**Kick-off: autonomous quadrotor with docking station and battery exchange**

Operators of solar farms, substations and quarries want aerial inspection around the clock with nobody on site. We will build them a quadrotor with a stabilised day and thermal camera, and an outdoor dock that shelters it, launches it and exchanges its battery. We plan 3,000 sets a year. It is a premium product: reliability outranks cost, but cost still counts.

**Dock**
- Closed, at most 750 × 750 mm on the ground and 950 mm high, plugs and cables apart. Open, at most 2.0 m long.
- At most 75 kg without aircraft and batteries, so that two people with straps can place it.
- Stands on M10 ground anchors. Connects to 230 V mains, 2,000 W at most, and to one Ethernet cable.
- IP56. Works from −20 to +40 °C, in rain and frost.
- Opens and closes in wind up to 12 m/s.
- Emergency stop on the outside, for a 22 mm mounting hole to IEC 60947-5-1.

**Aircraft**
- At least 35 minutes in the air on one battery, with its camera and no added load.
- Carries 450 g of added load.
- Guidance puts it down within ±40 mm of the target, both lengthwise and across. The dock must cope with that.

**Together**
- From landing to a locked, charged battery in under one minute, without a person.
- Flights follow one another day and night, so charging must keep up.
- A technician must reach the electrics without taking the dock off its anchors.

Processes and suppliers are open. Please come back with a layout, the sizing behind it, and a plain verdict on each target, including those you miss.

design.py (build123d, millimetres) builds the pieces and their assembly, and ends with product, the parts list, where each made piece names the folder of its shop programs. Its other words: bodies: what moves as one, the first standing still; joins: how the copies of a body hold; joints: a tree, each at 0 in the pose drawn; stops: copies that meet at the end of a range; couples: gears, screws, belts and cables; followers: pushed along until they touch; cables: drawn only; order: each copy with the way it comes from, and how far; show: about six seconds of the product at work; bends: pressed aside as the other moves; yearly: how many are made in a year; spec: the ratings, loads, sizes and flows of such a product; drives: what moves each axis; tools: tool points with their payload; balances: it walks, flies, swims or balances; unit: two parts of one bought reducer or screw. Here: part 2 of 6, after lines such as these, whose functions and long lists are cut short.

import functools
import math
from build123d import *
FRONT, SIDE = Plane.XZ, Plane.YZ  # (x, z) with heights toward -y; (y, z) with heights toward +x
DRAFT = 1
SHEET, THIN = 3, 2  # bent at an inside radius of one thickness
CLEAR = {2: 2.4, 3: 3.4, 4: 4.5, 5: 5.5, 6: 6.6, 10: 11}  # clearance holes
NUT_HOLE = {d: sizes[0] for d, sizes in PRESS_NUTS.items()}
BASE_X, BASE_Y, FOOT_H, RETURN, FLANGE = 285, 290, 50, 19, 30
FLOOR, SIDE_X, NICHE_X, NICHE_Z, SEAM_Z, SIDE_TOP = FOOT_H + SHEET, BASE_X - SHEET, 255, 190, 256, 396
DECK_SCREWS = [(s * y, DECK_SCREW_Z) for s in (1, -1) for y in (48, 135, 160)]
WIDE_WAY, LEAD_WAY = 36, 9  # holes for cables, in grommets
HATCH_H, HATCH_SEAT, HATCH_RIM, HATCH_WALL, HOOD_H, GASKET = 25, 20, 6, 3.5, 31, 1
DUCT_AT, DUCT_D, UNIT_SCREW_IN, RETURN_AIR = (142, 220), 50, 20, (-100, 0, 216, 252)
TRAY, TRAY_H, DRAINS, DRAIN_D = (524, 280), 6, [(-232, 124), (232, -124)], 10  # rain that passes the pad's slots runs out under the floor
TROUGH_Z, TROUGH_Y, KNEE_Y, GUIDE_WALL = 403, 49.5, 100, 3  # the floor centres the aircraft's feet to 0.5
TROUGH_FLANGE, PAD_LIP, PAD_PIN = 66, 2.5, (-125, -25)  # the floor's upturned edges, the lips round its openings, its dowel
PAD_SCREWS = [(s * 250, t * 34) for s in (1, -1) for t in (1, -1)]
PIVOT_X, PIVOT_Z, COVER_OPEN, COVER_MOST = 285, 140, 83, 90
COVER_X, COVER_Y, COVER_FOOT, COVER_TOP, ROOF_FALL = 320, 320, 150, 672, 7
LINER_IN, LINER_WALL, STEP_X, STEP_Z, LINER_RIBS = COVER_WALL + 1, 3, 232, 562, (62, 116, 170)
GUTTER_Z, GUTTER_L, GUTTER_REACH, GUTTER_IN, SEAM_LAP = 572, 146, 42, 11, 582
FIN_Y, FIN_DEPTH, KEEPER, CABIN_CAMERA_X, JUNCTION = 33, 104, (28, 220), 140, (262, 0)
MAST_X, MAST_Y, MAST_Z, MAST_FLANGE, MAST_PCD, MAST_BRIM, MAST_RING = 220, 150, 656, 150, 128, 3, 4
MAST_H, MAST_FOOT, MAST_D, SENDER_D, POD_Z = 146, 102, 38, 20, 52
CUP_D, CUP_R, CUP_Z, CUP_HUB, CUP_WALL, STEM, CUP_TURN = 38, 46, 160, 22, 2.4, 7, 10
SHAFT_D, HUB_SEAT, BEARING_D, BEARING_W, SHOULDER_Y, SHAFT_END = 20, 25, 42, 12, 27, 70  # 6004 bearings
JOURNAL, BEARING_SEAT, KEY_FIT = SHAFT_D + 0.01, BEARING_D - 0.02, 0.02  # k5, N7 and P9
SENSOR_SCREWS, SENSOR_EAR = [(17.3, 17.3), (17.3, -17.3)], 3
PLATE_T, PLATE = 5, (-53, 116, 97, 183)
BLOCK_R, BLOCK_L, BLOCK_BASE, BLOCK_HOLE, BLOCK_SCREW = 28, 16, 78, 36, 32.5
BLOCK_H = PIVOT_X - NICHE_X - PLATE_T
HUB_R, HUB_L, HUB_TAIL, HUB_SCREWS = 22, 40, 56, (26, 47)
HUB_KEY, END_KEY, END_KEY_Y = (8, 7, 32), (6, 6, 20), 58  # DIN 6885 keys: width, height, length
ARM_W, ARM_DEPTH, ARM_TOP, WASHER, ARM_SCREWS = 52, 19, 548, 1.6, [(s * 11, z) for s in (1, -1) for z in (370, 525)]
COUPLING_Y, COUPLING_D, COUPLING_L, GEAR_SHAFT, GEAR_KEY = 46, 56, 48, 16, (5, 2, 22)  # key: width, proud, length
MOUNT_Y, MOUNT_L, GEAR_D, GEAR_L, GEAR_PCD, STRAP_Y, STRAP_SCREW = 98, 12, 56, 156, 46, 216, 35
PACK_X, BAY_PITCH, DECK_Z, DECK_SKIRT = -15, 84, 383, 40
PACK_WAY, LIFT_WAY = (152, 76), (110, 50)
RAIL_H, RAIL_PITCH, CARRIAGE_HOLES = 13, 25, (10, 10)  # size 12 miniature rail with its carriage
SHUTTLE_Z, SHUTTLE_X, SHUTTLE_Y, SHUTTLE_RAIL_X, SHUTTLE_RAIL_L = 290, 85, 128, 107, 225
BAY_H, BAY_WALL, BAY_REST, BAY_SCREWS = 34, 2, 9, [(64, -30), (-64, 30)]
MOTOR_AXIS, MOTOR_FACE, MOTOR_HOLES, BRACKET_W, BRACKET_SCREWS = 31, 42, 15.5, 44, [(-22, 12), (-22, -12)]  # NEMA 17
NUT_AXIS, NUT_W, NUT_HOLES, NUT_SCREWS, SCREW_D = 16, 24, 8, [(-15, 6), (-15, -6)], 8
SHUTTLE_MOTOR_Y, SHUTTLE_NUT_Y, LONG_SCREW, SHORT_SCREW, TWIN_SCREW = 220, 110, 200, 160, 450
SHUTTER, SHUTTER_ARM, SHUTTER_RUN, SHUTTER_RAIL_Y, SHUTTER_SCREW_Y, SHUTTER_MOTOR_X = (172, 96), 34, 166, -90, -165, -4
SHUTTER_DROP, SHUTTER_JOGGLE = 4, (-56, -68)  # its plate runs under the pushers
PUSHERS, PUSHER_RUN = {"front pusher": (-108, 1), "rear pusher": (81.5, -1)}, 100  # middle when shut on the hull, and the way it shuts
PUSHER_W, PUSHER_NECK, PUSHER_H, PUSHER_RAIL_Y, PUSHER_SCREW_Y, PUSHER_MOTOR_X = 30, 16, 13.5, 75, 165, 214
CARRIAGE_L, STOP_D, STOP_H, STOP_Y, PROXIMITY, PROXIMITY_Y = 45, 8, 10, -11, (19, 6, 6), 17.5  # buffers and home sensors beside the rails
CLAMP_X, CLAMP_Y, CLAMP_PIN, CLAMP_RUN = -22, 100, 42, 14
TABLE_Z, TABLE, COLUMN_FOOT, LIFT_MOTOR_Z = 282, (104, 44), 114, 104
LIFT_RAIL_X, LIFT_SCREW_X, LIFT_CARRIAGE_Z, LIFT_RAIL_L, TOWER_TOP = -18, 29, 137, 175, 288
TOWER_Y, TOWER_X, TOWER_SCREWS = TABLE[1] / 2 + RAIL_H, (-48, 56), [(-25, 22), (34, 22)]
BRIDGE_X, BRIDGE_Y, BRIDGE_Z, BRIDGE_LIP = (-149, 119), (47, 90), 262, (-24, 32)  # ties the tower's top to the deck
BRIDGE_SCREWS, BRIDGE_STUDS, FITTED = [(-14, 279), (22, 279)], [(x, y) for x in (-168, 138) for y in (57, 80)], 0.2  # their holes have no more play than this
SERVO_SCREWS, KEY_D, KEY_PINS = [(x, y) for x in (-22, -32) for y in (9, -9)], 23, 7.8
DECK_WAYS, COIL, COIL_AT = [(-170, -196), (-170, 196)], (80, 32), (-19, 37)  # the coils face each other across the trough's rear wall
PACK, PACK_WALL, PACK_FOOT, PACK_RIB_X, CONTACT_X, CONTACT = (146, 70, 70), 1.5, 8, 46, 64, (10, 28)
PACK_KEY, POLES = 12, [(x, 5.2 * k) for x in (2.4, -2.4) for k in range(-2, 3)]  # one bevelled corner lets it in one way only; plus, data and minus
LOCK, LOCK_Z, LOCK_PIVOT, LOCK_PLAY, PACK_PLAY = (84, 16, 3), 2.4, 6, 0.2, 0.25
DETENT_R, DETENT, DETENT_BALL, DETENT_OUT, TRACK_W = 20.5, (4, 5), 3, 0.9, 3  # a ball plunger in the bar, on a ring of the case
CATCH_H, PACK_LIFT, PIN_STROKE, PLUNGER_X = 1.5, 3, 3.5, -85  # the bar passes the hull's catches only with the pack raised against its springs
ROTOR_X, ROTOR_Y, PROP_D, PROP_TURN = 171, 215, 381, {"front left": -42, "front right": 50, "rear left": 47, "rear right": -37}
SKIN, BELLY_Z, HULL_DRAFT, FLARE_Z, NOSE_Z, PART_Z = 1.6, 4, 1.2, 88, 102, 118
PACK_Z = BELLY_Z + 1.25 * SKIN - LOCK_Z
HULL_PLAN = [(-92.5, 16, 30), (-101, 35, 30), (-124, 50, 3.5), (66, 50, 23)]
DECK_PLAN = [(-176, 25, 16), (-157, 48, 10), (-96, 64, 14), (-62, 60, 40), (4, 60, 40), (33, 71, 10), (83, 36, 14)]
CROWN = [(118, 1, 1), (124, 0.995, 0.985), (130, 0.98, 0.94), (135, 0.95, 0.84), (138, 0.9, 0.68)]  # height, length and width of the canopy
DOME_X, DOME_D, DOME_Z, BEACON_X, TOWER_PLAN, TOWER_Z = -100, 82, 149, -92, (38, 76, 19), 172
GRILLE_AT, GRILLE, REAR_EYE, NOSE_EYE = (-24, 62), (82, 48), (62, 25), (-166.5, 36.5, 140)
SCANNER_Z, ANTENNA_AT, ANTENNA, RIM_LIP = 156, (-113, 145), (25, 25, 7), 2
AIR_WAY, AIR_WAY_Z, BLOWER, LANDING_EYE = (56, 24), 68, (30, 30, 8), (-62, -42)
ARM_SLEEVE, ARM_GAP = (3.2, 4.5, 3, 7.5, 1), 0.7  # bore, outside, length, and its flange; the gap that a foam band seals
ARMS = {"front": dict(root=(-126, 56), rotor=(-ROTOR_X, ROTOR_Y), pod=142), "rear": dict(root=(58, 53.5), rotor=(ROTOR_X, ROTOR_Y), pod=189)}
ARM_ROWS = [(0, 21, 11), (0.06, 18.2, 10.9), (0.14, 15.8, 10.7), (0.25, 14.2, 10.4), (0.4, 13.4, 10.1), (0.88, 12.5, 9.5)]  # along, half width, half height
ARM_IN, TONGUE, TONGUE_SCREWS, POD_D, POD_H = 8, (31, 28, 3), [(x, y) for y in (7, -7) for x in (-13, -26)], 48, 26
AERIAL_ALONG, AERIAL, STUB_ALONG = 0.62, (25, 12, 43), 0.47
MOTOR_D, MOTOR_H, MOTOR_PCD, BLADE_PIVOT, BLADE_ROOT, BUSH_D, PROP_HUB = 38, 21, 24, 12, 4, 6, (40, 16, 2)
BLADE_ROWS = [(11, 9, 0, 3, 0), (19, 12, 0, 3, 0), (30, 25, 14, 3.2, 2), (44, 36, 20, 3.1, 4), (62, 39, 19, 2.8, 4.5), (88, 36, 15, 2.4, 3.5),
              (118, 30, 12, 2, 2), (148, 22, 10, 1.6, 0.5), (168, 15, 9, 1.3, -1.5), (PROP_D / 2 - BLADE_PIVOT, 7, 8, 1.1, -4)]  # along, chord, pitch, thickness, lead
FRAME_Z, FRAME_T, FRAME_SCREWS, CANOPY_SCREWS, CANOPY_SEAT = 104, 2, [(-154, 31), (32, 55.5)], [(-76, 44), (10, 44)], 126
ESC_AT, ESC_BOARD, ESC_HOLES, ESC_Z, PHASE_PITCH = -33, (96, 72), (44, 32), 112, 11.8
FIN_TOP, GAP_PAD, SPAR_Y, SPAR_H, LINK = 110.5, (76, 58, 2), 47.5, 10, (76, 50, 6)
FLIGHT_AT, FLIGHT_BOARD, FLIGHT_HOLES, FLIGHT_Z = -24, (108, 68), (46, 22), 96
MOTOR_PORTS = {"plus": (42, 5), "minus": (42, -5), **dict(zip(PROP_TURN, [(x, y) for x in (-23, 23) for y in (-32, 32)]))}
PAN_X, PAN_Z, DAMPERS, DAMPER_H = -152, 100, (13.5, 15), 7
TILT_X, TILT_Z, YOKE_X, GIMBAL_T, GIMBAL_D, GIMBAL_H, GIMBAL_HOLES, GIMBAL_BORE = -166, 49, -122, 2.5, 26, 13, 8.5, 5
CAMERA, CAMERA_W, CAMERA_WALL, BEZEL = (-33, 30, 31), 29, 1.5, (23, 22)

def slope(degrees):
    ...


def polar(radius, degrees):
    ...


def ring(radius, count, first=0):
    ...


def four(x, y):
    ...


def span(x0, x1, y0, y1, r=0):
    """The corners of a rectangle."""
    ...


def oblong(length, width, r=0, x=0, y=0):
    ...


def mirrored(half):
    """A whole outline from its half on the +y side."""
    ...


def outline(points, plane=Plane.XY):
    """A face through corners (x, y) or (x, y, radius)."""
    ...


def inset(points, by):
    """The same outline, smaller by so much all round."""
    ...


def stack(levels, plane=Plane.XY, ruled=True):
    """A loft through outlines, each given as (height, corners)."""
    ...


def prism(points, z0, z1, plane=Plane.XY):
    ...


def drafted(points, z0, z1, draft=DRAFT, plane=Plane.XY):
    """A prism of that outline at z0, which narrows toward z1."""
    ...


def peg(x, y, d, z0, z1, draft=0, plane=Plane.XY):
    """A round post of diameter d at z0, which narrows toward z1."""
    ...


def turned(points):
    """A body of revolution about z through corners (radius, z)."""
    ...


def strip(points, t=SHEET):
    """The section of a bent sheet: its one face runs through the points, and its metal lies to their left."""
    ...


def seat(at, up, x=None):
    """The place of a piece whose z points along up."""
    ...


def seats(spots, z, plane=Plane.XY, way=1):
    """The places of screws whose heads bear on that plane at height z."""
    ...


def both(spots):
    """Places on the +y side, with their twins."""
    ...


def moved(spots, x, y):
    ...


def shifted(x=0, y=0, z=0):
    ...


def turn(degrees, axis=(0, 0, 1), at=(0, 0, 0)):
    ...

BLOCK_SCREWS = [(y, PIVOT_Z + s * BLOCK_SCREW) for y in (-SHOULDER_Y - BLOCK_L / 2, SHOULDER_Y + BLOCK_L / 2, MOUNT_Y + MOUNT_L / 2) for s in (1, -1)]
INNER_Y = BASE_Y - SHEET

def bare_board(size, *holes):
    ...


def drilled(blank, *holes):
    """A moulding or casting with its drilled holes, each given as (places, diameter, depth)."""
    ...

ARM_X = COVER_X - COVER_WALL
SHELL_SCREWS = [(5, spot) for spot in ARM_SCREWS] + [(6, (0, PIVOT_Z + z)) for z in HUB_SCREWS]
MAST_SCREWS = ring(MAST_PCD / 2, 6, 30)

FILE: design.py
ROOF_GUTTER = [(15, 0), (2, 0), (0, 12), (-14, 12), (-16, 5), (-18, 5.5), (-15.5, 14), (1.7, 14), (3.7, 2), (15, 2)]  # x, and depth under the ceiling


def make_roof_gutter():
    """A channel under the roof's seam. Its open ends lie past the pad's band, over the ledge."""
    with BuildPart() as gutter:
        extrude(outline(ROOF_GUTTER, FRONT), SEAM_LAP / 2, both=True)
    return gutter.part


def make_keeper():
    """Two fins over the parked aircraft, with the inside camera between them. Its plate lies on z = 0, and the seam at x = 0."""
    near, far = KEEPER
    fin = [(near + 2, 1), (near + 14, FIN_DEPTH + 12, 9), (near + 100, 58, 30), (far - 8, 52, 8), (far - 3, 1)]
    with BuildPart() as keeper:
        extrude(outline(span(near, far, -FIN_Y - 14, FIN_Y + 14, 8)), LINER_WALL)
        for y in (FIN_Y, -FIN_Y):
            add(prism(fin, -60, 60, FRONT) & drafted(span(0, 300, y - 2.1, y + 2.1), 0, FIN_DEPTH + 12, 0.55))
            add(drafted(oblong(4, 18, 0, near + 18, y), 2, FIN_DEPTH - 4, 0.6))
    return keeper.part


# Wind sensor, about the mast's axis, from its seat on the roof
def mast_body(wall=0):
    r, tip = MAST_D / 2 - wall, MAST_D / 2 - 4 - wall
    return turned([(0, -bool(wall)), (MAST_FOOT / 2 - wall, -bool(wall)), (MAST_FOOT / 2 - 1.5 - wall, 13 - wall, 5 - wall), (r, 22 - wall, 6 + wall),
                   (tip, MAST_H - wall, 4 - wall), (0, MAST_H - wall)])


def mast_blank():
    with BuildPart() as mast:
        add(mast_body())
        Cylinder(MAST_FLANGE / 2, MAST_BRIM, align=(Align.CENTER, Align.CENTER, Align.MIN))
        add(mast_body(MAST_BRIM), mode=Mode.SUBTRACT)
        with Locations(*MAST_SCREWS):
            Hole(CLEAR[4] / 2)
        with Locations((0, 0, MAST_H)):
            Hole(SENDER_D / 2, 4)
    return mast.part


POD_HOLE = ([seat((-MAST_D / 2, 0, POD_Z), (-1, 0, 0))], 6, 8)  # lead of the outside camera


def make_mast():
    return drilled(mast_blank(), POD_HOLE)


def mast_flange(thick):
    with BuildPart() as flange:
        with BuildSketch():
            Circle(MAST_FLANGE / 2)
            Circle(MAST_FOOT / 2 + 1, mode=Mode.SUBTRACT)
        extrude(amount=thick)
        with Locations(*MAST_SCREWS):
            Hole(CLEAR[4] / 2)
    return flange.part


def make_mast_ring():
    return mast_flange(MAST_RING)


def make_mast_gasket():
    return mast_flange(GASKET + 0.2)  # squeezed by a sixth


CUP_SKIRT, HUB_TIP = 9, (4, 12)
CUP_HOLES = [(seats([(0, 0)], -CUP_SKIRT, way=-1), 4.1, 14), ([seat((x, y, 0), (x, y, 0)) for x, y in ring(CUP_HUB / 2, 3)], STEM, 6.5)]
CUP_SCREW = turn(60) * seat((CUP_HUB / 2, 0, -6), (1, 0, 0))


def make_cup_hub():
    """The cups' stems lie on z = 0."""
    return drilled(turned([(0, -CUP_SKIRT), (CUP_HUB / 2, -CUP_SKIRT), (CUP_HUB / 2, sum(HUB_TIP) - CUP_HUB / 2), HUB_TIP, (0, HUB_TIP[1])]), *CUP_HOLES, ([CUP_SCREW], 3, CUP_HUB / 2))


def make_wind_cup():
    """Its mouth lies on z = 0, and its stem points along -x to the hub."""
    rib, tip = 1.5, STEM / 2 + 0.5
    quarter = [(tip, rib - 0.1), (rib, rib), (rib - 0.1, tip)]
    cross = mirrored(quarter + [(-y, z) for y, z in reversed(quarter)])  # no thicker than a moulding's wall
    with BuildPart() as cup:
        add(peg(0, 0, STEM - 0.15, -CUP_D / 2 + CUP_WALL + 1, CUP_HUB / 2 - 6 - CUP_R, plane=SIDE))
        extrude(outline(cross, SIDE), -CUP_R, mode=Mode.INTERSECT)
        Sphere(CUP_D / 2, arc_size1=0, align=None)
        Sphere(CUP_D / 2 - CUP_WALL, mode=Mode.SUBTRACT)
        add(peg(0, 0, CUP_D - 2 * CUP_WALL, 0, -STEM, -5), mode=Mode.SUBTRACT)
    return cup.part


# Pivot, about its axis: x outward, z along it, y along the arm
BLOCK_POCKETS = [[(-22, s * 13.5, 1.5), (-22, s * 26.5, 1.5), (-9, s * 25, 1.5)][::-s] for s in (1, -1)]
MOUNT_POCKETS = [pocket for s in (1, -1) for pocket in (oblong(14, 3.6, 1.7, 0, s * 22.4), oblong(9, 4.4, 2, -17.5, s * 24), oblong(3.6, 6, 1.7, -20.6, s * 9.5))]
MOUNT_POCKETS += [oblong(3.6, 14, 1.7, 22.4)]


def block_body(length, pockets):
    """Bearing block and motor mount have one outline. It lies on z = 0, with its base toward -x; pockets even out its walls."""
    half = [(-BLOCK_H - 2, BLOCK_BASE / 2), (12 - BLOCK_H, BLOCK_BASE / 2, 3), (12 - BLOCK_H, BLOCK_R, 1), (BLOCK_R, BLOCK_R, BLOCK_R)]
    return drafted(mirrored(half), 0, length).split(SIDE.offset(-BLOCK_H), Keep.TOP).cut(*[drafted(pocket, 0, length - 4, 2) for pocket in pockets])


def block_taps(length):
    return seats([(s * BLOCK_SCREW, length / 2) for s in (1, -1)], -BLOCK_H, SIDE, -1)


def make_bearing_block():
    body = block_body(BLOCK_L, BLOCK_POCKETS)
    with BuildPart() as block:
        add(body)
        Hole(BLOCK_HOLE / 2)
        add(turned([(0, 0), (BEARING_SEAT / 2 + 0.5, 0), (BEARING_SEAT / 2, 0.5), (BEARING_SEAT / 2, BEARING_W), (0, BEARING_W)]), mode=Mode.SUBTRACT)
        with Locations(*SENSOR_SCREWS):
            Hole(3 / 2)
        with Locations(*block_taps(BLOCK_L)):
            Hole(6 / 2, 12)
    return block.part


def make_motor_mount():
    body = block_body(MOUNT_L, MOUNT_POCKETS)
    with BuildPart() as mount:
        add(body)
        Hole(BLOCK_HOLE / 2)
        with Locations(*ring(GEAR_PCD / 2, 4, 45)):
            Hole(CLEAR[4] / 2)
        with Locations(*block_taps(MOUNT_L)):
            Hole(6 / 2, 12)
    return mount.part


def make_pivot_plate():
    with BuildPart() as plate:
        extrude(outline(span(*PLATE, 5), SIDE.offset(NICHE_X)), PLATE_T)
        extrude(outline(oblong(20, 32, 3, MOUNT_Y + MOUNT_L + 9, PIVOT_Z), SIDE.offset(NICHE_X)), PLATE_T, mode=Mode.SUBTRACT)  # clears the gearbox
        extrude(outline(oblong(COUPLING_L + 3, 34, 1, COUPLING_Y + COUPLING_L / 2, PIVOT_Z), SIDE.offset(NICHE_X)), PLATE_T, mode=Mode.SUBTRACT)  # and the clutch
        with Locations(*seats(BLOCK_SCREWS, NICHE_X, SIDE)):
            Hole(CLEAR[6] / 2, PLATE_T)
    return plate.part


SHAFT_START = -SHOULDER_Y - BLOCK_L + 2
KEYS = [(HUB_KEY, 0, HUB_SEAT), (END_KEY, END_KEY_Y, SHAFT_D)]  # key, place, diameter there


def key_floor(key, d):
    return d / 2 - (key[1] + 1) / 2


def make_pivot_shaft():
    """Along z, with its keyways toward -x."""
    r, big = JOURNAL / 2, HUB_SEAT / 2 - 0.01
    with BuildPart() as shaft:
        add(turned([(0, SHAFT_START), (r - 0.8, SHAFT_START), (r, SHAFT_START + 0.8), (r, -SHOULDER_Y), (big - 0.5, -SHOULDER_Y), (big, 0.5 - SHOULDER_Y),
                    (big, SHOULDER_Y - 0.5), (big - 0.5, SHOULDER_Y), (r, SHOULDER_Y), (r, SHAFT_END - 0.8), (r - 0.8, SHAFT_END), (0, SHAFT_END)]))
        add(peg(0, 0, 6.1, SHAFT_START, SHAFT_START + 3), mode=Mode.SUBTRACT)  # the angle sensor's magnet
        for key, z, d in KEYS:
            with BuildSketch(SIDE.offset(-key_floor(key, d))):
                with Locations((0, z)):
                    SlotOverall(key[2], key[0] - KEY_FIT, rotation=90)
            extrude(amount=-key[1], mode=Mode.SUBTRACT)
    return shaft.part


def hub_section():
    web = ARM_X - SHEET - PIVOT_X
    return [(-HUB_R, -HUB_R, HUB_R), (HUB_R, -HUB_R, HUB_R), (HUB_R, 6, 4), (web, 12, 1), (web, HUB_TAIL, 1), (web - 16, HUB_TAIL, 3), (web - 16, 36, 6), (-HUB_R, 14, 18)]


HUB_KEYWAY = key_floor(HUB_KEY, HUB_SEAT) + HUB_KEY[1] + 0.3
HUB_TAPS = [(seats([(y, 0)], ARM_X - SHEET - PIVOT_X, SIDE), 6, depth) for y, depth in zip(HUB_SCREWS, (14, 16))] + [([seat((0, -HUB_R, 0), (0, -1, 0))], 5, 10)]


def make_arm_hub():
    """Its bore runs along z; y is the arm's way."""
    with BuildPart() as hub:
        extrude(outline(hub_section()), HUB_L / 2, both=True)
        r, z = HUB_SEAT / 2, HUB_L / 2
        add(turned([(0, -z), (r, -z), (r, z - 0.5), (r + 0.5, z), (0, z)]), mode=Mode.SUBTRACT)
        extrude(outline(span(-HUB_KEYWAY, 0, -HUB_KEY[0] / 2, HUB_KEY[0] / 2)), HUB_L, both=True, mode=Mode.SUBTRACT)
        for places, thread, depth in HUB_TAPS:
            with Locations(*places):
                Hole(thread / 2, depth)
    return hub.part


def make_cover_arm():
    with BuildPart() as arm:
        section = strip([(ARM_X - ARM_DEPTH, -ARM_W / 2), (ARM_X, -ARM_W / 2), (ARM_X, ARM_W / 2), (ARM_X - ARM_DEPTH, ARM_W / 2)])
        extrude(outline(section, Plane.XY.offset(ARM_TOP)), COVER_FOOT + 3 - ARM_TOP)
        for d, spot in SHELL_SCREWS:
            with Locations(*seats([spot], ARM_X, SIDE)):
                Hole((CLEAR if d == 6 else NUT_HOLE)[d] / 2, SHEET)
    return arm.part


# ---------------------------------------------------------------- exchanger
UNDER_DECK, SHUTTER_Z = DECK_Z - SHEET, DECK_Z + RAIL_H
SHUTTLE_TOP, BAYS = UNDER_DECK - RAIL_H, (-BAY_PITCH, 0, BAY_PITCH)
DRIVE_X = PACK_X + SHUTTLE_X + NUT_AXIS
PUSHER_X = {name: x - way * PUSHER_RUN for name, (x, way) in PUSHERS.items()}  # standing open
ON_ARM = seat((-8, 0, DECK_Z + MOTOR_AXIS - NUT_AXIS), (0, 0, 1), (-1, 0, 0))  # a nut's bracket on the arm of shutter or pusher
# Brackets have their foot on z = 0, and the screw along x
BRACKETS = {"shuttle": seat((DRIVE_X, SHUTTLE_MOTOR_Y, UNDER_DECK), (0, 0, -1), (0, -1, 0)),
            "shutter": shifted(SHUTTER_MOTOR_X, SHUTTER_SCREW_Y, DECK_Z),
            "front clamp": seat((CLAMP_X, -CLAMP_Y, DECK_Z), (0, 0, 1), (0, 1, 0)),
            "rear clamp": seat((CLAMP_X, CLAMP_Y, DECK_Z), (0, 0, 1), (0, -1, 0)),
            "lift": seat((PACK_X + LIFT_SCREW_X, TOWER_Y, LIFT_MOTOR_Z), (0, -1, 0), (0, 0, 1)),
            "pushers": seat((PUSHER_MOTOR_X, PUSHER_SCREW_Y, DECK_Z), (0, 0, 1), (-1, 0, 0))}
NUT_BRACKETS = {"shuttle": seat((PACK_X + SHUTTLE_X, SHUTTLE_NUT_Y, UNDER_DECK - MOTOR_AXIS), (1, 0, 0), (0, 1, 0)),
                "shutter": shifted(SHUTTER_ARM, SHUTTER_SCREW_Y) * ON_ARM, **{name: shifted(x, PUSHER_SCREW_Y) * ON_ARM for name, x in PUSHER_X.items()}}
# Rails lie on z = 0, along x about their middle
RAILS = {"left": seat((PACK_X - SHUTTLE_RAIL_X, 0, UNDER_DECK), (0, 0, -1), (0, 1, 0)),
         "right": seat((PACK_X + SHUTTLE_RAIL_X, 0, UNDER_DECK), (0, 0, -1), (0, 1, 0)),
         "shutter": shifted(SHUTTER_ARM + SHUTTER_RUN / 2, SHUTTER_RAIL_Y, DECK_Z),
         "lift": seat((PACK_X + LIFT_RAIL_X, TOWER_Y, TOWER_TOP - LIFT_RAIL_L / 2), (0, -1, 0), (0, 0, 1)),
         **{name: shifted(x - way * PUSHER_RUN / 2, PUSHER_RAIL_Y, DECK_Z) for name, (x, way) in PUSHERS.items()}}
CARRIAGES = {"left": RAILS["left"], "right": RAILS["right"], "shutter": shifted(SHUTTER_ARM, SHUTTER_RAIL_Y, DECK_Z),
             "lift": seat((PACK_X + LIFT_RAIL_X, TOWER_Y, LIFT_CARRIAGE_Z), (0, -1, 0), (0, 0, 1)), **{name: shifted(x, PUSHER_RAIL_Y, DECK_Z) for name, x in PUSHER_X.items()}}
RAIL_SCREWS = {name: [(k * RAIL_PITCH, 0) for k in holes] for name, holes in zip(RAILS, ((-4, 2, 4), (-4, 2, 4), (-2, 1, 4), (-1, 1, 3), (-3, -1, 3), (-3, 1, 3)))}
LIFT_SEAT = TROUGH_Z + PACK_Z - TABLE_Z  # here the table meets the pack aboard
LIFT_RUN = LIFT_SEAT + PACK_LIFT
LIFT_NUT = shifted(PACK_X + LIFT_SCREW_X, TOWER_Y - MOTOR_AXIS, COLUMN_FOOT + SHEET)
# A buffer stands 1 past each end of a carriage's travel, but for the lift's top, where the pack's springs are; a sensor finds each axis's home, and that top
TRAVELS = {"right": (-BAY_PITCH, BAY_PITCH), "shutter": (0, SHUTTER_RUN), "front pusher": (0, PUSHER_RUN), "lift": (0,)}
RAIL_STOPS = [CARRIAGES[name] * shifted(end + way * (CARRIAGE_L / 2 + 1 + STOP_D / 2), STOP_Y) for name, ends in TRAVELS.items() for end, way in zip(ends, (-1, 1))]
HOMES = [CARRIAGES[name] * shifted(x, PROXIMITY_Y) for name, x in (("right", BAY_PITCH + 20), ("shutter", -8), ("front pusher", -12), ("lift", -12), ("lift", LIFT_RUN + 12))]


def on(place, spots, z=0, way=1):
    """The places of screws or holes, given in a piece's own frame."""
    return [place * p for p in seats(spots, z, way=way)]


def make_deck():
    x, foot = SIDE_X - SHEET, DECK_Z - DECK_SKIRT
    y = INNER_Y - SHEET - 1
    with BuildPart() as deck:
        extrude(outline(strip([(x, foot), (x, DECK_Z), (-x, DECK_Z), (-x, foot)]), FRONT), y - 3 * SHEET, both=True)
        extrude(outline(strip([(y, DECK_Z - 24), (y, DECK_Z), (-y, DECK_Z), (-y, DECK_Z - 24)]), SIDE), x - 3 * SHEET, both=True)
        extrude(outline(oblong(*PACK_WAY, 5, PACK_X), Plane.XY.offset(DECK_Z)), -SHEET, mode=Mode.SUBTRACT)
        extrude(outline(span(*RETURN_AIR, 10), Plane.XY.offset(DECK_Z)), -SHEET, mode=Mode.SUBTRACT)
        for spots, d in ((PAD_SCREWS, NUT_HOLE[4]), (BRIDGE_STUDS + [PAD_PIN], 4), ([DUCT_AT], DUCT_D + 1), (DECK_WAYS, WIDE_WAY), (DRAINS, DRAIN_D + 0.2)):
            with Locations(*seats(spots, DECK_Z)):
                Hole(d / 2, SHEET)
        with Locations(*[p for name, place in BRACKETS.items() if name != "lift" for p in on(place, BRACKET_SCREWS)]):
            Hole(CLEAR[4] / 2, SHEET)
        with Locations(*[p for name, place in RAILS.items() if name != "lift" for p in on(place, RAIL_SCREWS[name])], *RAIL_STOPS[:-1], *HOMES[:-2]):
            Hole(3 / 2, SHEET)
        with Locations(*[p for s in (1, -1) for p in seats(DECK_SCREWS, s * x, SIDE)]):
            Hole(NUT_HOLE[4] / 2, SHEET)
    return deck.part


def make_motor_bracket():
    with BuildPart() as bracket:
        extrude(outline(strip([(-34, 0), (SHEET, 0), (SHEET, MOTOR_AXIS + BRACKET_W / 2)]), FRONT), BRACKET_W / 2, both=True)
        with Locations(*BRACKET_SCREWS):
            Hole(NUT_HOLE[4] / 2, SHEET)
        for spots, d in (([(0, 0)], 22.4), (four(MOTOR_HOLES, MOTOR_HOLES), CLEAR[3])):
            with Locations(*seats(moved(spots, 0, MOTOR_AXIS), 0, SIDE)):
                Hole(d / 2, SHEET)
    return bracket.part


def make_nut_bracket():
    with BuildPart() as bracket:
        extrude(outline(strip([(-21, 0), (0, 0), (0, NUT_AXIS + NUT_W / 2)], THIN), FRONT), NUT_W / 2, both=True)
        with Locations(*NUT_SCREWS):
            Hole(CLEAR[3] / 2, THIN)
        for spots, d in (([(0, 0)], 8.8), ([(NUT_HOLES, 0), (-NUT_HOLES, 0)], CLEAR[3])):
            with Locations(*seats(moved(spots, 0, NUT_AXIS), 0, SIDE)):
                Hole(d / 2, THIN)
    return bracket.part


def make_shutter():
    (length, width), x, end, low = SHUTTER, SHUTTER_ARM, SHUTTER_SCREW_Y - 14, SHUTTER_Z - SHUTTER_DROP
    plan = span(PACK_X - length / 2, PACK_X + length / 2, -width / 2, width / 2, 5)
    plan[1:1] = [(x - 22, -width / 2, 3), (x - 22, end, 5), (x + 22, end, 5), (x + 22, -width / 2, 3)]
    with BuildPart() as shutter:
        extrude(outline(strip([(end, SHUTTER_Z), (SHUTTER_JOGGLE[1], SHUTTER_Z), (SHUTTER_JOGGLE[0], low), (width / 2, low)], THIN), SIDE), length, both=True)
        extrude(outline(plan, Plane.XY.offset(low)), 2 * SHUTTER_DROP, mode=Mode.INTERSECT)
        with Locations(*on(CARRIAGES["shutter"], four(*CARRIAGE_HOLES), RAIL_H)):
            Hole(CLEAR[3] / 2, THIN)
        with Locations(*on(NUT_BRACKETS["shutter"], NUT_SCREWS)):
            Hole(NUT_HOLE[3] / 2, THIN)
    return shutter.part


def make_pusher():
    """Two of them slide the landed aircraft to the trough's middle, from up to PUSHER_RUN either way. Its head passes under the camera, and its middle lies on x = 0."""
    neck = TROUGH_Z + PAD_LIP + 1
    with BuildPart() as pusher:
        extrude(outline(strip([(-THIN / 2, TROUGH_Z + PUSHER_H), (-THIN / 2, SHUTTER_Z), (PUSHER_SCREW_Y + 14, SHUTTER_Z)], THIN), SIDE), PUSHER_W / 2, both=True)
        extrude([outline(span(s * PUSHER_NECK / 2, s * PUSHER_W, -5, 10), Plane.XY.offset(neck)) for s in (1, -1)], SHUTTER_Z - neck, mode=Mode.SUBTRACT)
        with Locations(*seats(moved(four(*CARRIAGE_HOLES), 0, PUSHER_RAIL_Y), SHUTTER_Z)):
            Hole(CLEAR[3] / 2, THIN)
        with Locations(*on(shifted(0, PUSHER_SCREW_Y) * ON_ARM, NUT_SCREWS)):
            Hole(NUT_HOLE[3] / 2, THIN)
    return pusher.part


def make_shuttle():
    wing, under = SHUTTLE_RAIL_X + 16, SHUTTLE_TOP - SHEET
    hat = strip([(-wing, under), (-SHUTTLE_X, under), (-SHUTTLE_X, SHUTTLE_Z), (SHUTTLE_X, SHUTTLE_Z), (SHUTTLE_X, under), (wing, under)])
    with BuildPart() as shuttle:
        extrude(outline(moved(hat, PACK_X, 0), FRONT), SHUTTLE_Y, both=True)
        extrude([outline(oblong(*LIFT_WAY, 4, PACK_X, y), Plane.XY.offset(SHUTTLE_Z)) for y in BAYS], SHEET, mode=Mode.SUBTRACT)
        with Locations(*[p for side in ("left", "right") for p in on(CARRIAGES[side], four(*CARRIAGE_HOLES), RAIL_H)]):
            Hole(CLEAR[3] / 2, SHEET)
        with Locations(*on(NUT_BRACKETS["shuttle"], NUT_SCREWS), *[p for y in BAYS for p in seats(moved(BAY_SCREWS, PACK_X, y), SHUTTLE_Z)]):
            Hole(3 / 2, SHEET)
        with Locations(*seats([(PACK_X + CONTACT_X, y) for y in BAYS], SHUTTLE_Z)):  # charging leads
            Hole(LEAD_WAY / 2, SHEET)
    return shuttle.part


def pack_plan(grow=0):
    """The pack's outline with its bevelled corner, or one so much larger."""
    x, y = PACK[0] / 2, PACK[1] / 2
    return inset([(-x, -y, 5), (x, -y, 5), (x, y - PACK_KEY, 4), (x - PACK_KEY, y, 4), (-x, y, 5)], -grow)


def bay_body(wall=0):
    return drafted(pack_plan(BAY_WALL - 0.2 - wall + wall * slope(4)), wall, BAY_H + bool(wall), -4)


def make_bay():
    with BuildPart() as bay:
        add(bay_body())
        add(bay_body(BAY_WALL), mode=Mode.SUBTRACT)
        add([drafted(oblong(1.6, 30, 0, x), BAY_WALL - 1, BAY_REST) for x in (-CONTACT_X - 4, 4 - CONTACT_X)])  # the pack rests here and on the contacts
        extrude(outline(oblong(*LIFT_WAY, 4)), BAY_WALL, mode=Mode.SUBTRACT)
        with Locations(*BAY_SCREWS):
            Hole(CLEAR[3] / 2, BAY_WALL)
        with Locations((CONTACT_X, 0)):
            Hole(LEAD_WAY / 2 + 1, BAY_WALL)
    return bay.part


def make_lift_tower():
    left, right = (PACK_X + x for x in TOWER_X)
    with BuildPart() as tower:
        section = strip([(left, TOWER_Y + FLANGE), (left, TOWER_Y), (right, TOWER_Y), (right, TOWER_Y + FLANGE)])
        extrude(outline(section, Plane.XY.offset(BRIDGE_Z - 4)), FLOOR + 3 * SHEET - BRIDGE_Z + 4)
        extrude(outline(strip([(TOWER_Y, TOWER_TOP), (TOWER_Y, FLOOR), (TOWER_Y + 36, FLOOR)]), SIDE.offset(left + 3 * SHEET)), right - left - 6 * SHEET)
        with Locations(*on(BRACKETS["lift"], BRACKET_SCREWS)):
            Hole(CLEAR[4] / 2, SHEET)
        with Locations(*seats(moved(TOWER_SCREWS, PACK_X, TOWER_Y), FLOOR)):
            Hole(NUT_HOLE[4] / 2, SHEET)
        with Locations(*on(RAILS["lift"], RAIL_SCREWS["lift"]), *seats(BRIDGE_SCREWS, -TOWER_Y, FRONT), RAIL_STOPS[-1], *HOMES[-2:]):
            Hole(3 / 2, SHEET)
    return tower.part


def make_tower_bridge():
    """Passes under the shuttle, and gives the lift the deck's datum, which pad, clamps and pushers have too."""
    (left, right), (near, far), back, under = BRIDGE_X, BRIDGE_Y, TOWER_Y + SHEET, UNDER_DECK - SHEET
    hat = strip([(left - FLANGE, under), (left, under), (left, BRIDGE_Z), (right, BRIDGE_Z), (right, under), (right + FLANGE, under)])
    with BuildPart() as bridge:
        extrude(outline(hat, FRONT.offset(-far)), far - near)
        extrude(outline(strip([(back, TOWER_TOP - 2), (back, BRIDGE_Z), (far, BRIDGE_Z)]), SIDE.offset(BRIDGE_LIP[0])), BRIDGE_LIP[1] - BRIDGE_LIP[0])
        with Locations(*seats(BRIDGE_STUDS, UNDER_DECK)):
            Hole((4 + FITTED) / 2, SHEET)
        with Locations(*seats(BRIDGE_SCREWS, -back, FRONT)):
            Hole((3 + FITTED) / 2, SHEET)
    return bridge.part


def make_lift_column():
    """Its top flange is the table on which the pack stands."""
    length, y = TABLE[0], TABLE[1] / 2
    with BuildPart() as column:
        extrude(outline(strip([(-14, COLUMN_FOOT), (y, COLUMN_FOOT), (y, TABLE_Z), (-y, TABLE_Z)]), SIDE.offset(PACK_X)), length / 2, both=True)
        with Locations((PACK_X, 0, TABLE_Z)):
            Hole(KEY_D / 2 - 1, SHEET)
        with Locations(LIFT_NUT):
            Hole(8.8 / 2, SHEET)
        with Locations(*seats(moved(SERVO_SCREWS, PACK_X, 0), TABLE_Z), *on(LIFT_NUT, [(NUT_HOLES, 0), (-NUT_HOLES, 0)]), *on(CARRIAGES["lift"], four(*CARRIAGE_HOLES), RAIL_H)):
            Hole(CLEAR[3] / 2, SHEET)
    return column.part


def make_lock_key():
    """Its face is z = 0, flush with the table."""
    with BuildPart() as key:
        add(peg(0, 0, KEY_D - 3, 0, -2.7))
        add([turned([(0, -1), (2, -1), (1.9, 4.4), (0.7, 6.5), (0, 6.5)]).moved(shifted(0, y)) for y in (KEY_PINS, -KEY_PINS)])
        with BuildSketch():  # drives on the servo's two flats
            Circle(8.1 / 2)
            Rectangle(6.1, 9, mode=Mode.INTERSECT)
        extrude(amount=-3, mode=Mode.SUBTRACT)
    return key.part


# ---------------------------------------------------------------- pack, standing on z = 0
PACK_RIM = PACK[2] - PACK_WALL


def pack_body(wall=0):
    return drafted(pack_plan(-wall), PACK_RIM + bool(wall), PACK_FOOT + wall, 0.6)


def lock_track(z):
    """A ring under the case, down to z."""
    near, far = DETENT_R - TRACK_W / 2, DETENT_R + TRACK_W / 2
    return turned([(near - 0.1, PACK_FOOT + 0.5), (near, z), (far, z), (far + 0.1, PACK_FOOT + 0.5)])


def make_pack_case():
    """The cells lie on a flat floor. Under it are the lock's pivot, and a ring on which the bar bears, with a notch and a stop for each end of its quarter turn."""
    track, edge = LOCK_Z + LOCK[2], LOCK[1] / 2 + 0.05
    apex = track + DETENT_OUT + DETENT_BALL / 2 * (1 / math.sin(math.radians(50)) - 1)
    notch = prism([(0, apex), (-2 * slope(50), apex - 2), (2 * slope(50), apex - 2)], DETENT_R - TRACK_W, DETENT_R + TRACK_W, SIDE)
    with BuildPart() as case:
        add(pack_body())
        add(pack_body(PACK_WALL), mode=Mode.SUBTRACT)
        add([drafted(oblong(1.6, 32, 0.6, x), PACK_FOOT + 0.5, 0) for x in (PACK_RIB_X, -PACK_RIB_X)])
        add([peg(0, 0, LOCK_PIVOT, PACK_FOOT + 0.5, LOCK_Z - LOCK_PLAY, 0.5), lock_track(LOCK_Z + 0.5)])
        swept = [(edge, edge), (edge, 30), (-30, 30), (-30, -edge), (-edge, -edge), (-edge, -30), (30, -30), (30, edge)]
        add(prism(swept, 0, track) - peg(0, 0, 2 * LOCK_PIVOT, 0, track), mode=Mode.SUBTRACT)
        add([notch, notch.moved(turn(-90)), peg(0, 0, 2.4, LOCK_Z - LOCK_PLAY, PACK_FOOT + 0.8, 0.5)], mode=Mode.SUBTRACT)
        extrude(outline(oblong(*CONTACT, 2, CONTACT_X), Plane.XY.offset(PACK_FOOT)), PACK_WALL, mode=Mode.SUBTRACT)
    return case.part


def make_pack_lid():
    with BuildPart() as lid:
        extrude(outline(pack_plan()), PACK_WALL)
        chamfer(lid.edges().group_by(Axis.Z)[-1], 0.5)
        lip = pack_plan(-PACK_WALL - 0.2)
        extrude(outline(lip), -1.5)
        extrude(outline(inset(lip, 1)), -1.5, mode=Mode.SUBTRACT)
        extrude(outline(oblong(*CONTACT, 2, CONTACT_X)), PACK_WALL, mode=Mode.SUBTRACT)
    return lid.part


def make_pack_lock():
    """Across the pack, it lies on the ledges of the aircraft's belly, behind their catches; along it, the pack is free."""
    length, width, thick = LOCK
    with BuildPart() as lock:
        with BuildSketch():
            RectangleRounded(length, width, 2)
        extrude(amount=thick)
        Hole(LOCK_PIVOT / 2 + 0.1)
        with Locations((DETENT_R, 0)):
            Hole(DETENT[0] / 2 + 0.05)
        with Locations((KEY_PINS, 0), (-KEY_PINS, 0)):
            Hole(4.5 / 2)
    return lock.part


# ---------------------------------------------------------------- aircraft
CLAMP_Z, SCANNER_X = DECK_Z + MOTOR_AXIS - TROUGH_Z, sum(TOWER_PLAN[:2]) / 2


def arm_length(which):
    return math.dist(ARMS[which]["root"], ARMS[which]["rotor"])


def arm_place(which, side):
    """An arm starts at the fuselage's parting line and runs along its own x. Side 1 is the right (+y)."""
    (x0, y0), (x1, y1) = ARMS[which]["root"], ARMS[which]["rotor"]
    return seat((x0, side * y0, PART_Z), (0, 0, 1), (x1 - x0, side * (y1 - y0), 0))


ARM_PLACES = {f"{which} {hand}": (which, arm_place(which, side)) for which in ARMS for hand, side in (("left", -1), ("right", 1))}
NOSE_EYES = [seat((NOSE_EYE[0], s * NOSE_EYE[1], PART_Z), (*polar(1, s * NOSE_EYE[2]), 0), (0, 0, 1)) for s in (-1, 1)]


def hull_side(x, z, side):
    """A place on the hull's flank, with z outward and x along the aircraft."""
    lean = slope(HULL_DRAFT)
    return seat((x, side * (HULL_PLAN[-1][1] + (z - BELLY_Z) * lean), z), (0, side, -lean), (1, 0, 0))


def rear_eye(side):
    """A camera's place, part of the way round the hull's rear corner."""
    (x, y, r), (z, angle) = HULL_PLAN[-1], REAR_EYE
    return turn(-side * angle, at=(x - r, side * (y - r), 0)) * hull_side(x - r, z, side)


def arm_section(half, high, way, z=0):
    """Half an arm's section, above (way 1) or below its parting at z."""
    lean = high * slope(3)
    return [(-half, z), (half, z), (half - lean, z + way * high, high * 0.72), (lean - half, z + way * high, high * 0.72)]


def wall_notches(way):
    """Where arms and nose cameras pass between hull (way -1) and canopy."""
    _, half, high = ARM_ROWS[0]
    section = arm_section(half + ARM_GAP, high + 1 + ARM_GAP, way, -way)
    notch = prism([(y, -way * (RIM_LIP + 1)) for y, _ in section[:2]] + section[2:], -ARM_IN - 2, 6, SIDE)
    eye = prism([(-way * 4, -4.5), (-way * 4, 4.5), (way * 4.5, 4.5, 4.5), (way * 4.5, -4.5, 4.5)], -3, 3)
    return [notch.moved(place) for _, place in ARM_PLACES.values()] + [eye.moved(place) for place in NOSE_EYES]


@functools.cache
def hull_body(wall=0):
    deck, top = mirrored(DECK_PLAN), PART_Z + bool(wall)
    floor = BELLY_Z + wall * 1.25
    flare = [(FLARE_Z, [(-88, 50.4, 4), (2, 50.4, 20), (30, 51, 8), (60, 47, 10), (65, 32, 10)]), (NOSE_Z + 5, [(-88, 57, 4), (2, 57, 20), (33, 68, 8), (62, 49, 10), (80, 33, 10)])]
    with BuildPart() as body:
        add(drafted(inset(mirrored(HULL_PLAN), wall), floor, NOSE_Z + 4, -HULL_DRAFT))
        add(stack([(z, inset(mirrored(plan), wall * 1.2)) for z, plan in flare]))
        add(stack([(NOSE_Z + wall * 1.25, inset(deck, 4.5 + wall * 0.7)), (NOSE_Z + 5 + wall * 0.3, inset(deck, 1.2 + wall)), (top, inset(deck, wall))]))
    return body.part

def hull_wells():
    """The rear screws of the frame sit in wells under the shoulders."""
    return [peg(x, y, 5, NOSE_Z, FLARE_Z - 6, -0.5) for x, y in both(FRAME_SCREWS[1:])]


def pack_guides():
    """Ribs between which the pack slides in"""
    x, y, top = PACK[0] / 2 + PACK_PLAY, PACK[1] / 2 + PACK_PLAY, PACK_Z + PACK[2] + 2
    rib = lambda at: [(at - 1.1, BELLY_Z + 1), (at + 1.1, BELLY_Z + 1), (at + 0.45, top), (at - 0.45, top)]
    return [prism(rib(at), s * y, s * 60, FRONT) for at in (-74, 36) for s in (1, -1)] + [prism(rib(0), PACK_X + s * x, PACK_X + s * 90, SIDE) for s in (1, -1)]


def lock_catches():
    """The bar's tips drop behind these. Their backs are ramps, up which a pack that comes in low is drawn"""
    ledge, edge = PACK_Z + LOCK_Z, LOCK[1] / 2 + 0.4
    section = [(edge, ledge - 0.5), (edge, ledge + CATCH_H - 0.3), (edge + 0.3, ledge + CATCH_H), (edge + 2, ledge + CATCH_H), (edge + 6, ledge - 0.5)]
    catch = prism(section, PACK[1] / 2 + 1, LOCK[0] / 2 + 1.5, FRONT)
    return [catch.moved(shifted(PACK_X) * turn(a)) for a in (0, 180)]


def air_ways():
    """Behind the grilles: the air comes in on the left, and leaves on the right"""
    inside = HULL_PLAN[-1][1] - SKIN
    return [drafted(oblong(*AIR_WAY, 4, GRILLE_AT[0], AIR_WAY_Z), s * inside, s * 150, -DRAFT, FRONT) for s in (1, -1)]


def rim_rebate():
    """The canopy's edge laps a lip on the hull, so that rain runs off outside the seam"""
    return prism(inset(mirrored(DECK_PLAN), SKIN / 2 - 0.05), PART_Z - 1, PART_Z + RIM_LIP + 0.2)


def hull_blank():
    outer, room, within = hull_body(), hull_body(SKIN), hull_body(SKIN / 2)
    opening, deck = moved(pack_plan(PACK_PLAY), PACK_X, 0), mirrored(DECK_PLAN)
    with BuildPart() as hull:
        add(outer)
        add(prism(inset(deck, SKIN / 2 + 0.05), PART_Z, PART_Z + RIM_LIP))
        add([room, prism(inset(deck, SKIN), PART_Z + 1, PART_Z + RIM_LIP)], mode=Mode.SUBTRACT)
        add([drafted(span(x0, x1, s * 45.5, s * 49.5, 1.8), BELLY_Z + 1, 0, 6) for x0, x1 in ((-114, -92), (14, 44)) for s in (1, -1)])  # feet
        add([rib & within for rib in pack_guides()] + lock_catches())
        add([peg(x, y, 8, FRAME_Z, FLARE_Z, -0.6) & within for x, y in both(FRAME_SCREWS[1:])])
        add(hull_wells() + wall_notches(-1) + air_ways(), mode=Mode.SUBTRACT)
        add(stack([(BELLY_Z - 0.1, inset(opening, -1.6)), (BELLY_Z + 1.5, opening), (BELLY_Z + 2.2, opening)]), mode=Mode.SUBTRACT)  # leads the pack in
        with Locations((PAN_X, 0, FRAME_Z)):
            Hole(GIMBAL_D / 2 + 2, 3)
        with Locations((*LANDING_EYE, BELLY_Z)):
            Hole(7 / 2, 3)
        with Locations(*seats(both(FRAME_SCREWS), FRAME_Z)):
            Hole(CLEAR[2] / 2, 2.1)
    return hull.part


FLANK_HOLES = ([place for s in (1, -1) for place in (hull_side(CLAMP_X, CLAMP_Z, s), rear_eye(s))], 7, 2.5)


def make_hull():
    return drilled(hull_blank(), FLANK_HOLES)


def bay_face(out, z):
    """The hull's front wall at height z, or a line so far in front of it."""
    plan = inset(mirrored(HULL_PLAN), -out - (z - BELLY_Z) * slope(HULL_DRAFT))
    (x0, y0, _), (x1, y1, _) = plan[1], plan[2]
    half = [plan[0], plan[1], (x0 + (x1 - x0) * (43 - y0) / (y1 - y0), 43)]
    return [(x, -y, *r) for x, y, *r in reversed(half)] + half


def make_bay_lining():
    with BuildPart() as lining:
        add(stack([(z, bay_face(0, z) + bay_face(1.2, z)[::-1]) for z in (BELLY_Z + 12, NOSE_Z - 1)]))
    return lining.part


def make_grille():
    with BuildPart() as grille:
        add(drafted(oblong(*GRILLE, 7), 0, 2.6, 12))
        extrude([outline(oblong(GRILLE[0] / 2 - 7, 2.2, 0.9, s * (GRILLE[0] / 4 - 2.5), y)) for y in range(-18, 19, 4) for s in (1, -1)], 3, mode=Mode.SUBTRACT)
    return grille.part


@functools.cache
def canopy_body(wall=0):
    middle, (x0, x1, half) = (DECK_PLAN[0][0] + DECK_PLAN[-1][0]) / 2, TOWER_PLAN
    levels = []
    for k, (z, long, wide) in enumerate(CROWN):
        plan = mirrored([(middle + (x - middle) * long, y * wide, r * wide) for x, y, r in DECK_PLAN])
        levels.append((z - (wall * k / (len(CROWN) - 1) if k else bool(wall)), inset(plan, wall)))
    tower = inset(span(x0, x1, -half, half, 9), wall)
    with BuildPart() as body:
        add(stack(levels, ruled=False))
        r = DOME_D / 2 - wall * 1.4
        add(turned([(0, PART_Z + 8), (r + 1, PART_Z + 8), (r - 1, DOME_Z - 7 - wall * 0.6, 8 - wall), (r - 16, DOME_Z - wall, 20 - wall), (0, DOME_Z - wall)]).moved(shifted(DOME_X)))
        add(drafted(tower, PART_Z + 4, SCANNER_Z - wall, 2))
    return body.part


def canopy_wells():
    return [peg(x, y, 5, CANOPY_SEAT + SKIN, DOME_Z, -0.6) for x, y in both(CANOPY_SCREWS)]


def make_canopy():
    outer, room, within = canopy_body(), canopy_body(SKIN), canopy_body(SKIN / 2)
    with BuildPart() as canopy:
        add(outer)
        add(room, mode=Mode.SUBTRACT)
        add([peg(x, y, 7.6, CANOPY_SEAT, DOME_Z - 8, -0.6) & within for x, y in both(CANOPY_SCREWS)])
        add([drafted(oblong(ANTENNA[0] - 4, 1.2, 0, ANTENNA_AT[0], y), DOME_Z, ANTENNA_AT[1]) & within for y in (8, -8)])  # the satellite antenna lies against these from below
        add(canopy_wells() + wall_notches(1) + [rim_rebate()], mode=Mode.SUBTRACT)
        with Locations((SCANNER_X, 0, SCANNER_Z)):
            Hole(25 / 2, 2)
        with Locations(*seats(both(CANOPY_SCREWS), CANOPY_SEAT)):
            Hole(CLEAR[2] / 2, 2)
        with Locations((BEACON_X, 0, DOME_Z)):
            Hole(8 / 2, 2)
    return canopy.part


def window_body(wall=0):
    x0, x1, half = TOWER_PLAN
    plan, high = inset(oblong(x1 - x0, 2 * half, 9), (SCANNER_Z - PART_Z - 4) * slope(2) + wall), TOWER_Z - SCANNER_Z
    return stack([(-bool(wall), plan), (high - 3 - wall * 0.4, inset(plan, 0.4)), (high - wall, inset(plan, 2.8 - wall * 0.4))])


def make_scanner_window():
    """The tower's top, through which the scanner looks all round."""
    with BuildPart() as window:
        add(window_body())
        add(window_body(1.2), mode=Mode.SUBTRACT)
    return window.part


def arm_rise(which, x):
    """The height of an arm's parting."""
    return max(x, 0) * (ARMS[which]["pod"] - PART_Z) / arm_length(which)


def arm_side(which, way):
    """All that lies above (way 1) or below an arm's parting."""
    end = arm_length(which) + 80
    return prism([(-90, 0), (0, 0), (end, arm_rise(which, end)), (end, way * 200), (-90, way * 200)], -90, 90, FRONT)


def arm_root(x, way):
    """All that lies inboard of x; its face leans, for draft."""
    return prism([(-100, -60), (x - way * 2, -60), (x + way * 2, 60), (-100, 60)], -60, 60, FRONT)


def arm_body(which, way, wall=0):
    """The upper (way 1) or lower half of an arm with its motor pod, as a solid that reaches past the parting."""
    length, pod = arm_length(which), arm_rise(which, arm_length(which))
    rows = [(-ARM_IN - 4, *ARM_ROWS[0][1:])] + [(f * length, half, high) for f, half, high in ARM_ROWS] + [(length - 8, *ARM_ROWS[-1][1:])]
    r, end = POD_D / 2 - wall, POD_H / 2 - (TONGUE[2] * bool(wall) if way > 0 else wall)
    with BuildPart() as body:
        add(stack([(x, arm_section(half - wall, high + 1 - wall, way, arm_rise(which, x) - way)) for x, half, high in rows], SIDE))
        add(turned([(0, -way * 14), (r + 0.3, -way * 14), (r - 0.4, way * end, (3.5 if way > 0 else 7) - wall), (0, way * end)]).moved(shifted(length, 0, pod)))
        if which == "rear":  # the blade that houses an antenna
            x, (long, wide, high) = AERIAL_ALONG * length, AERIAL
            plan, z = inset(oblong(long, wide, wide / 2 - 0.2, x), wall), arm_rise(which, x)
            add(stack([(z - way * 6, plan), (z + way * (high - 6), inset(plan, 0.8)), (z + way * (high - 2 - wall * 0.6), inset(plan, 1.8)), (z + way * (high - wall), inset(plan, 3.6))]))
    return body.part


def rotor_arm(which):
    """The arm's upper half carries motor and root tongue."""
    length, (long, wide, thick) = arm_length(which), TONGUE
    outer, room, top = arm_body(which, 1), arm_body(which, 1, SKIN) - arm_root(3 - ARM_IN, 1), arm_rise(which, length) + POD_H / 2
    with BuildPart() as arm:
        add(outer)
        add([room, arm_root(-ARM_IN, 1), arm_side(which, -1)], mode=Mode.SUBTRACT)
        extrude(outline(span(-long, 2 - ARM_IN, -wide / 2, wide / 2, 2)), thick)
        gusset = prism([(2 - long, thick - 1), (2 - ARM_IN, thick - 1), (2 - ARM_IN, 9.5), (-14, 9), (2 - long, thick + 1)], -20, 20, FRONT)
        add([gusset & drafted(span(-40, 0, y - 1, y + 1), 0, 12) for y in (wide / 2 - 1.6, 0, 1.6 - wide / 2)])
        with Locations(*TONGUE_SCREWS, *seats(moved(ring(MOTOR_PCD / 2, 3), length, 0), top)):
            Hole(ARM_SLEEVE[1] / 2 + 0.05, thick)
        with Locations((length - 10, 0, top)):  # motor leads
            Hole(7 / 2, thick)
    return arm.part


def arm_cover(which):
    outer, room, x = arm_body(which, -1), arm_body(which, -1, SKIN), STUB_ALONG * arm_length(which)
    with BuildPart() as cover:
        add(outer)
        add([room, arm_root(-ARM_IN, 1), arm_side(which, 1)], mode=Mode.SUBTRACT)
        with Locations(*seats(moved(ring(MOTOR_PCD / 2, 3), arm_length(which), 0), ARMS[which]["pod"] - PART_Z - POD_H / 2)):  # a key and the motor's screws pass here
            Hole(7 / 2, 3)
        if which == "front":  # for the stub antenna
            with Locations((x, 0, arm_rise(which, x) - 10)):
                Hole(5 / 2, 4)
    return cover.part


def make_front_arm():
    return rotor_arm("front")


def make_rear_arm():
    return rotor_arm("rear")


def make_front_arm_cover():
    return arm_cover("front")


def make_rear_arm_cover():
    return arm_cover("rear")


def blade_chord(row, hand):
    """Trailing and leading end of a section's underside, as (y, z). Hand 1 turns anticlockwise, seen from above."""
    _, chord, pitch, thick, lead = row
    y, z = polar(chord / 2, pitch)
    return (hand * (lead - y), -z - thick / 2), (hand * (lead + y), z - thick / 2)


def blade(hand):
    """From its pivot along x, about its middle plane."""
    sections = []
    for row in BLADE_ROWS:
        (a, b), plane, land = blade_chord(row, hand), SIDE.offset(row[0]), 0.8
        at = lambda y, z: plane.from_local_coords((y, z))
        crest = at(0.45 * a[0] + 0.55 * b[0], 0.45 * a[1] + 0.55 * b[1] + row[3])
        sections.append(Wire([Edge.make_line(at(*a), at(*b)), Edge.make_line(at(*b), at(b[0], b[1] + land)),
                              Edge.make_three_point_arc(at(b[0], b[1] + land), crest, at(a[0], a[1] + land)), Edge.make_line(at(a[0], a[1] + land), at(*a))]))
    with BuildPart() as part:
        add(Solid.make_loft(sections, True))
        add(drafted([(-7.5, -7.5, 7), (17, -7, 1), (17, 7, 1), (-7.5, 7.5, 7)], -BLADE_ROOT / 2, BLADE_ROOT / 2))
        add(peg(0, 0, BUSH_D + 0.25, -BLADE_ROOT / 2, BLADE_ROOT / 2, -0.6), mode=Mode.SUBTRACT)
    return part.part


def make_left_blade():
    return blade(1)


def make_right_blade():
    return blade(-1)


BLADE_PIVOTS, BUSH_H = [(BLADE_PIVOT, 0), (-BLADE_PIVOT, 0)], BLADE_ROOT + 0.2


def make_prop_hub():
    """Its bushes stand on the motor's bell, at z = 0."""
    length, width, thick = PROP_HUB
    with BuildPart() as hub:
        with BuildSketch(Plane.XY.offset(BUSH_H)):
            SlotOverall(length, width)
        extrude(amount=thick)
        add([peg(x, y, BUSH_D, BUSH_H + 0.5, 0, 0.6) for x, y in BLADE_PIVOTS])
        add([peg(x, y, 3.2, BUSH_H + thick, 0, -0.6) for x, y in BLADE_PIVOTS], mode=Mode.SUBTRACT)
    return hub.part


FRAME_TOP, FRAME_END, CONTACT_AT = FRAME_Z + FRAME_T, 62, PACK_X + CONTACT_X
DAMPER_AT = moved(four(*DAMPERS), PAN_X, 0)
ARM_BOSSES = [tuple((place * shifted(x, y)).position)[:2] for _, place in ARM_PLACES.values() for x, y in TONGUE_SCREWS]
ESC_SCREWS, FLIGHT_SCREWS = moved(four(*ESC_HOLES), ESC_AT, 0), moved(four(*FLIGHT_HOLES), FLIGHT_AT, 0)
# The frame's tapped holes: places, thread, height of the mouth, and depth (up from below if negative)
FRAME_TAPS = [(ARM_BOSSES, 3, PART_Z, 9), (ESC_SCREWS, 2, ESC_Z, 5), (both(CANOPY_SCREWS), 2, CANOPY_SEAT, 6),
              (FLIGHT_SCREWS, 2, FLIGHT_Z, -5), (both(FRAME_SCREWS), 2, FRAME_Z, -5), ([(PLUNGER_X, 0)], 4, FRAME_Z, -5)]


def frame_ribs():
    """Two beams carry each pair of arms' thrust across the frame; the rear ones pass on both sides of the pack's contact."""
    ribs = []
    for which, ways in (("front", ([], [])), ("rear", ([(CONTACT_AT - 9, 12)], [(CONTACT_AT + 9, 12)]))):
        spots = [tuple((arm_place(which, 1) * shifted(x, y)).position)[:2] for x, y in TONGUE_SCREWS]
        for half in (spots[:2] + ways[0], spots[2:] + ways[1]):
            line = half + [(x, -y) for x, y in reversed(half)]
            ribs.append(drafted(strip([(x - 1.5, y) for x, y in line], 3), FRAME_Z + 1, FRAME_TOP + 4.5, 1.5))
    return ribs


def frame_spars():
    """Two spars carry the arms' pitching moment from the front beams to the rear ones."""
    front, rear = (max((tuple((arm_place(which, 1) * shifted(x, y)).position)[:2] for x, y in TONGUE_SCREWS[1::2]), key=lambda at: at[1]) for which in ARMS)
    line = [front, (-92, SPAR_Y), (22, SPAR_Y), rear]
    return [drafted(strip([(x, s * y - 1.4) for x, y in line], 2.8), FRAME_Z + 1, FRAME_TOP + SPAR_H, 1.5) for s in (1, -1)]


def frame_blank():
    """Ties arms, boards and gimbal together, and spreads the boards' heat."""
    plan = mirrored([(-169, 17, 6), (-156, 36.5, 4), (-131, 46.5, 6), (-112, 50, 10), (18, 50, 10), (30, 61, 4), (38, 58, 4), (FRAME_END, 39.5, 5)])
    with BuildPart() as frame:
        extrude(outline(plan, Plane.XY.offset(FRAME_Z)), FRAME_T)
        for spots, thread, mouth, depth in FRAME_TAPS:
            root, tip = FRAME_Z + 1, mouth if mouth != FRAME_Z else FRAME_Z + 8
            add([peg(x, y, thread + 3, tip, root, -1.5) for x, y in spots])
        add(frame_ribs() + frame_spars())
        add([drafted(oblong(2, GAP_PAD[1], 0.8, ESC_AT + x), FRAME_Z + 1, FIN_TOP, 2) for x in range(-36, 37, 6)])  # fins under the gap pad; the blowers' air runs between them
        windows = [oblong(16, 22, 4, 30), *[oblong(22, 15, 5, -95, y) for y in (14.5, -14.5)], *[oblong(62, 12, 4, ESC_AT, y) for y in (38, -38)]]
        extrude([outline(w, Plane.XY.offset(FRAME_Z)) for w in windows], FRAME_T, mode=Mode.SUBTRACT)
        for spots, d in (([(PAN_X, 0)], GIMBAL_D + 4), (DAMPER_AT, 3.5), ([(CONTACT_AT, 0)], 12)):
            with Locations(*seats(spots, FRAME_Z)):
                Hole(d / 2, FRAME_T)
    return frame.part


FRAME_HOLES = [(seats(spots, mouth, way=math.copysign(1, depth)), thread, abs(depth)) for spots, thread, mouth, depth in FRAME_TAPS]


def make_frame():
    return drilled(frame_blank(), *FRAME_HOLES)


def make_motor_board():
    phases = [spot for corner in PROP_TURN for spot in moved([(k * PHASE_PITCH, 0) for k in (-1, 0, 1)], *MOTOR_PORTS[corner])]
    return bare_board(ESC_BOARD, (four(*ESC_HOLES), 2.2), ([MOTOR_PORTS["plus"], MOTOR_PORTS["minus"]], 4.4), (phases, 2.15))


def make_flight_board():
    return bare_board(FLIGHT_BOARD, (four(*FLIGHT_HOLES), 2.2))


# Gimbal. Each motor stands with its stator's back on z = 0 of its place, and its rotor's face at GIMBAL_H.
YOKE_Y, PAN_ARM_X = CAMERA_W + GIMBAL_H, YOKE_X + GIMBAL_T + GIMBAL_H
GIMBAL = {"pan": seat((PAN_X, 0, PAN_Z + GIMBAL_H), (0, 0, -1), (0, 1, 0)), "roll": seat((PAN_ARM_X, 0, TILT_Z), (-1, 0, 0), (0, 1, 0)),
          "tilt": seat((TILT_X, -YOKE_Y, TILT_Z), (0, 1, 0), (0, 0, 1)), "idler": seat((TILT_X, YOKE_Y, TILT_Z), (0, -1, 0), (0, 0, 1))}
GIMBAL_SCREWS = [(GIMBAL_HOLES, 0), (-GIMBAL_HOLES, 0)]


def gimbal_holes(motor, z):
    """Two screws and the cable's way, in the plate that lies on a motor's back (z = 0) or face."""
    return [peg(x, y, d, z - 3, z + 3).moved(GIMBAL[motor]) for (x, y), d in [((0, 0), GIMBAL_BORE)] + [(spot, CLEAR[2]) for spot in GIMBAL_SCREWS]]


def make_damper_plate():
    with BuildPart() as plate:
        extrude(outline(oblong(2 * DAMPERS[0] + 8, 2 * DAMPERS[1] + 8, 4, PAN_X), Plane.XY.offset(PAN_Z + GIMBAL_H)), THIN)
        with Locations(*seats(DAMPER_AT, PAN_Z + GIMBAL_H)):
            Hole(3.5 / 2, THIN)
        add(gimbal_holes("pan", 0), mode=Mode.SUBTRACT)
    return plate.part


def make_pan_arm():
    r, back = GIMBAL_D / 2, PAN_ARM_X + GIMBAL_T
    with BuildPart() as arm:
        extrude(outline(strip([(back, TILT_Z - r), (back, PAN_Z), (PAN_X - r, PAN_Z)], GIMBAL_T), FRONT), r, both=True)
        fillet(arm.edges().filter_by(Axis.Z).group_by(Axis.X)[0] + arm.edges().filter_by(Axis.X).group_by(Axis.Z)[0], r - 0.5)
        add(gimbal_holes("pan", GIMBAL_H) + gimbal_holes("roll", 0), mode=Mode.SUBTRACT)
    return arm.part
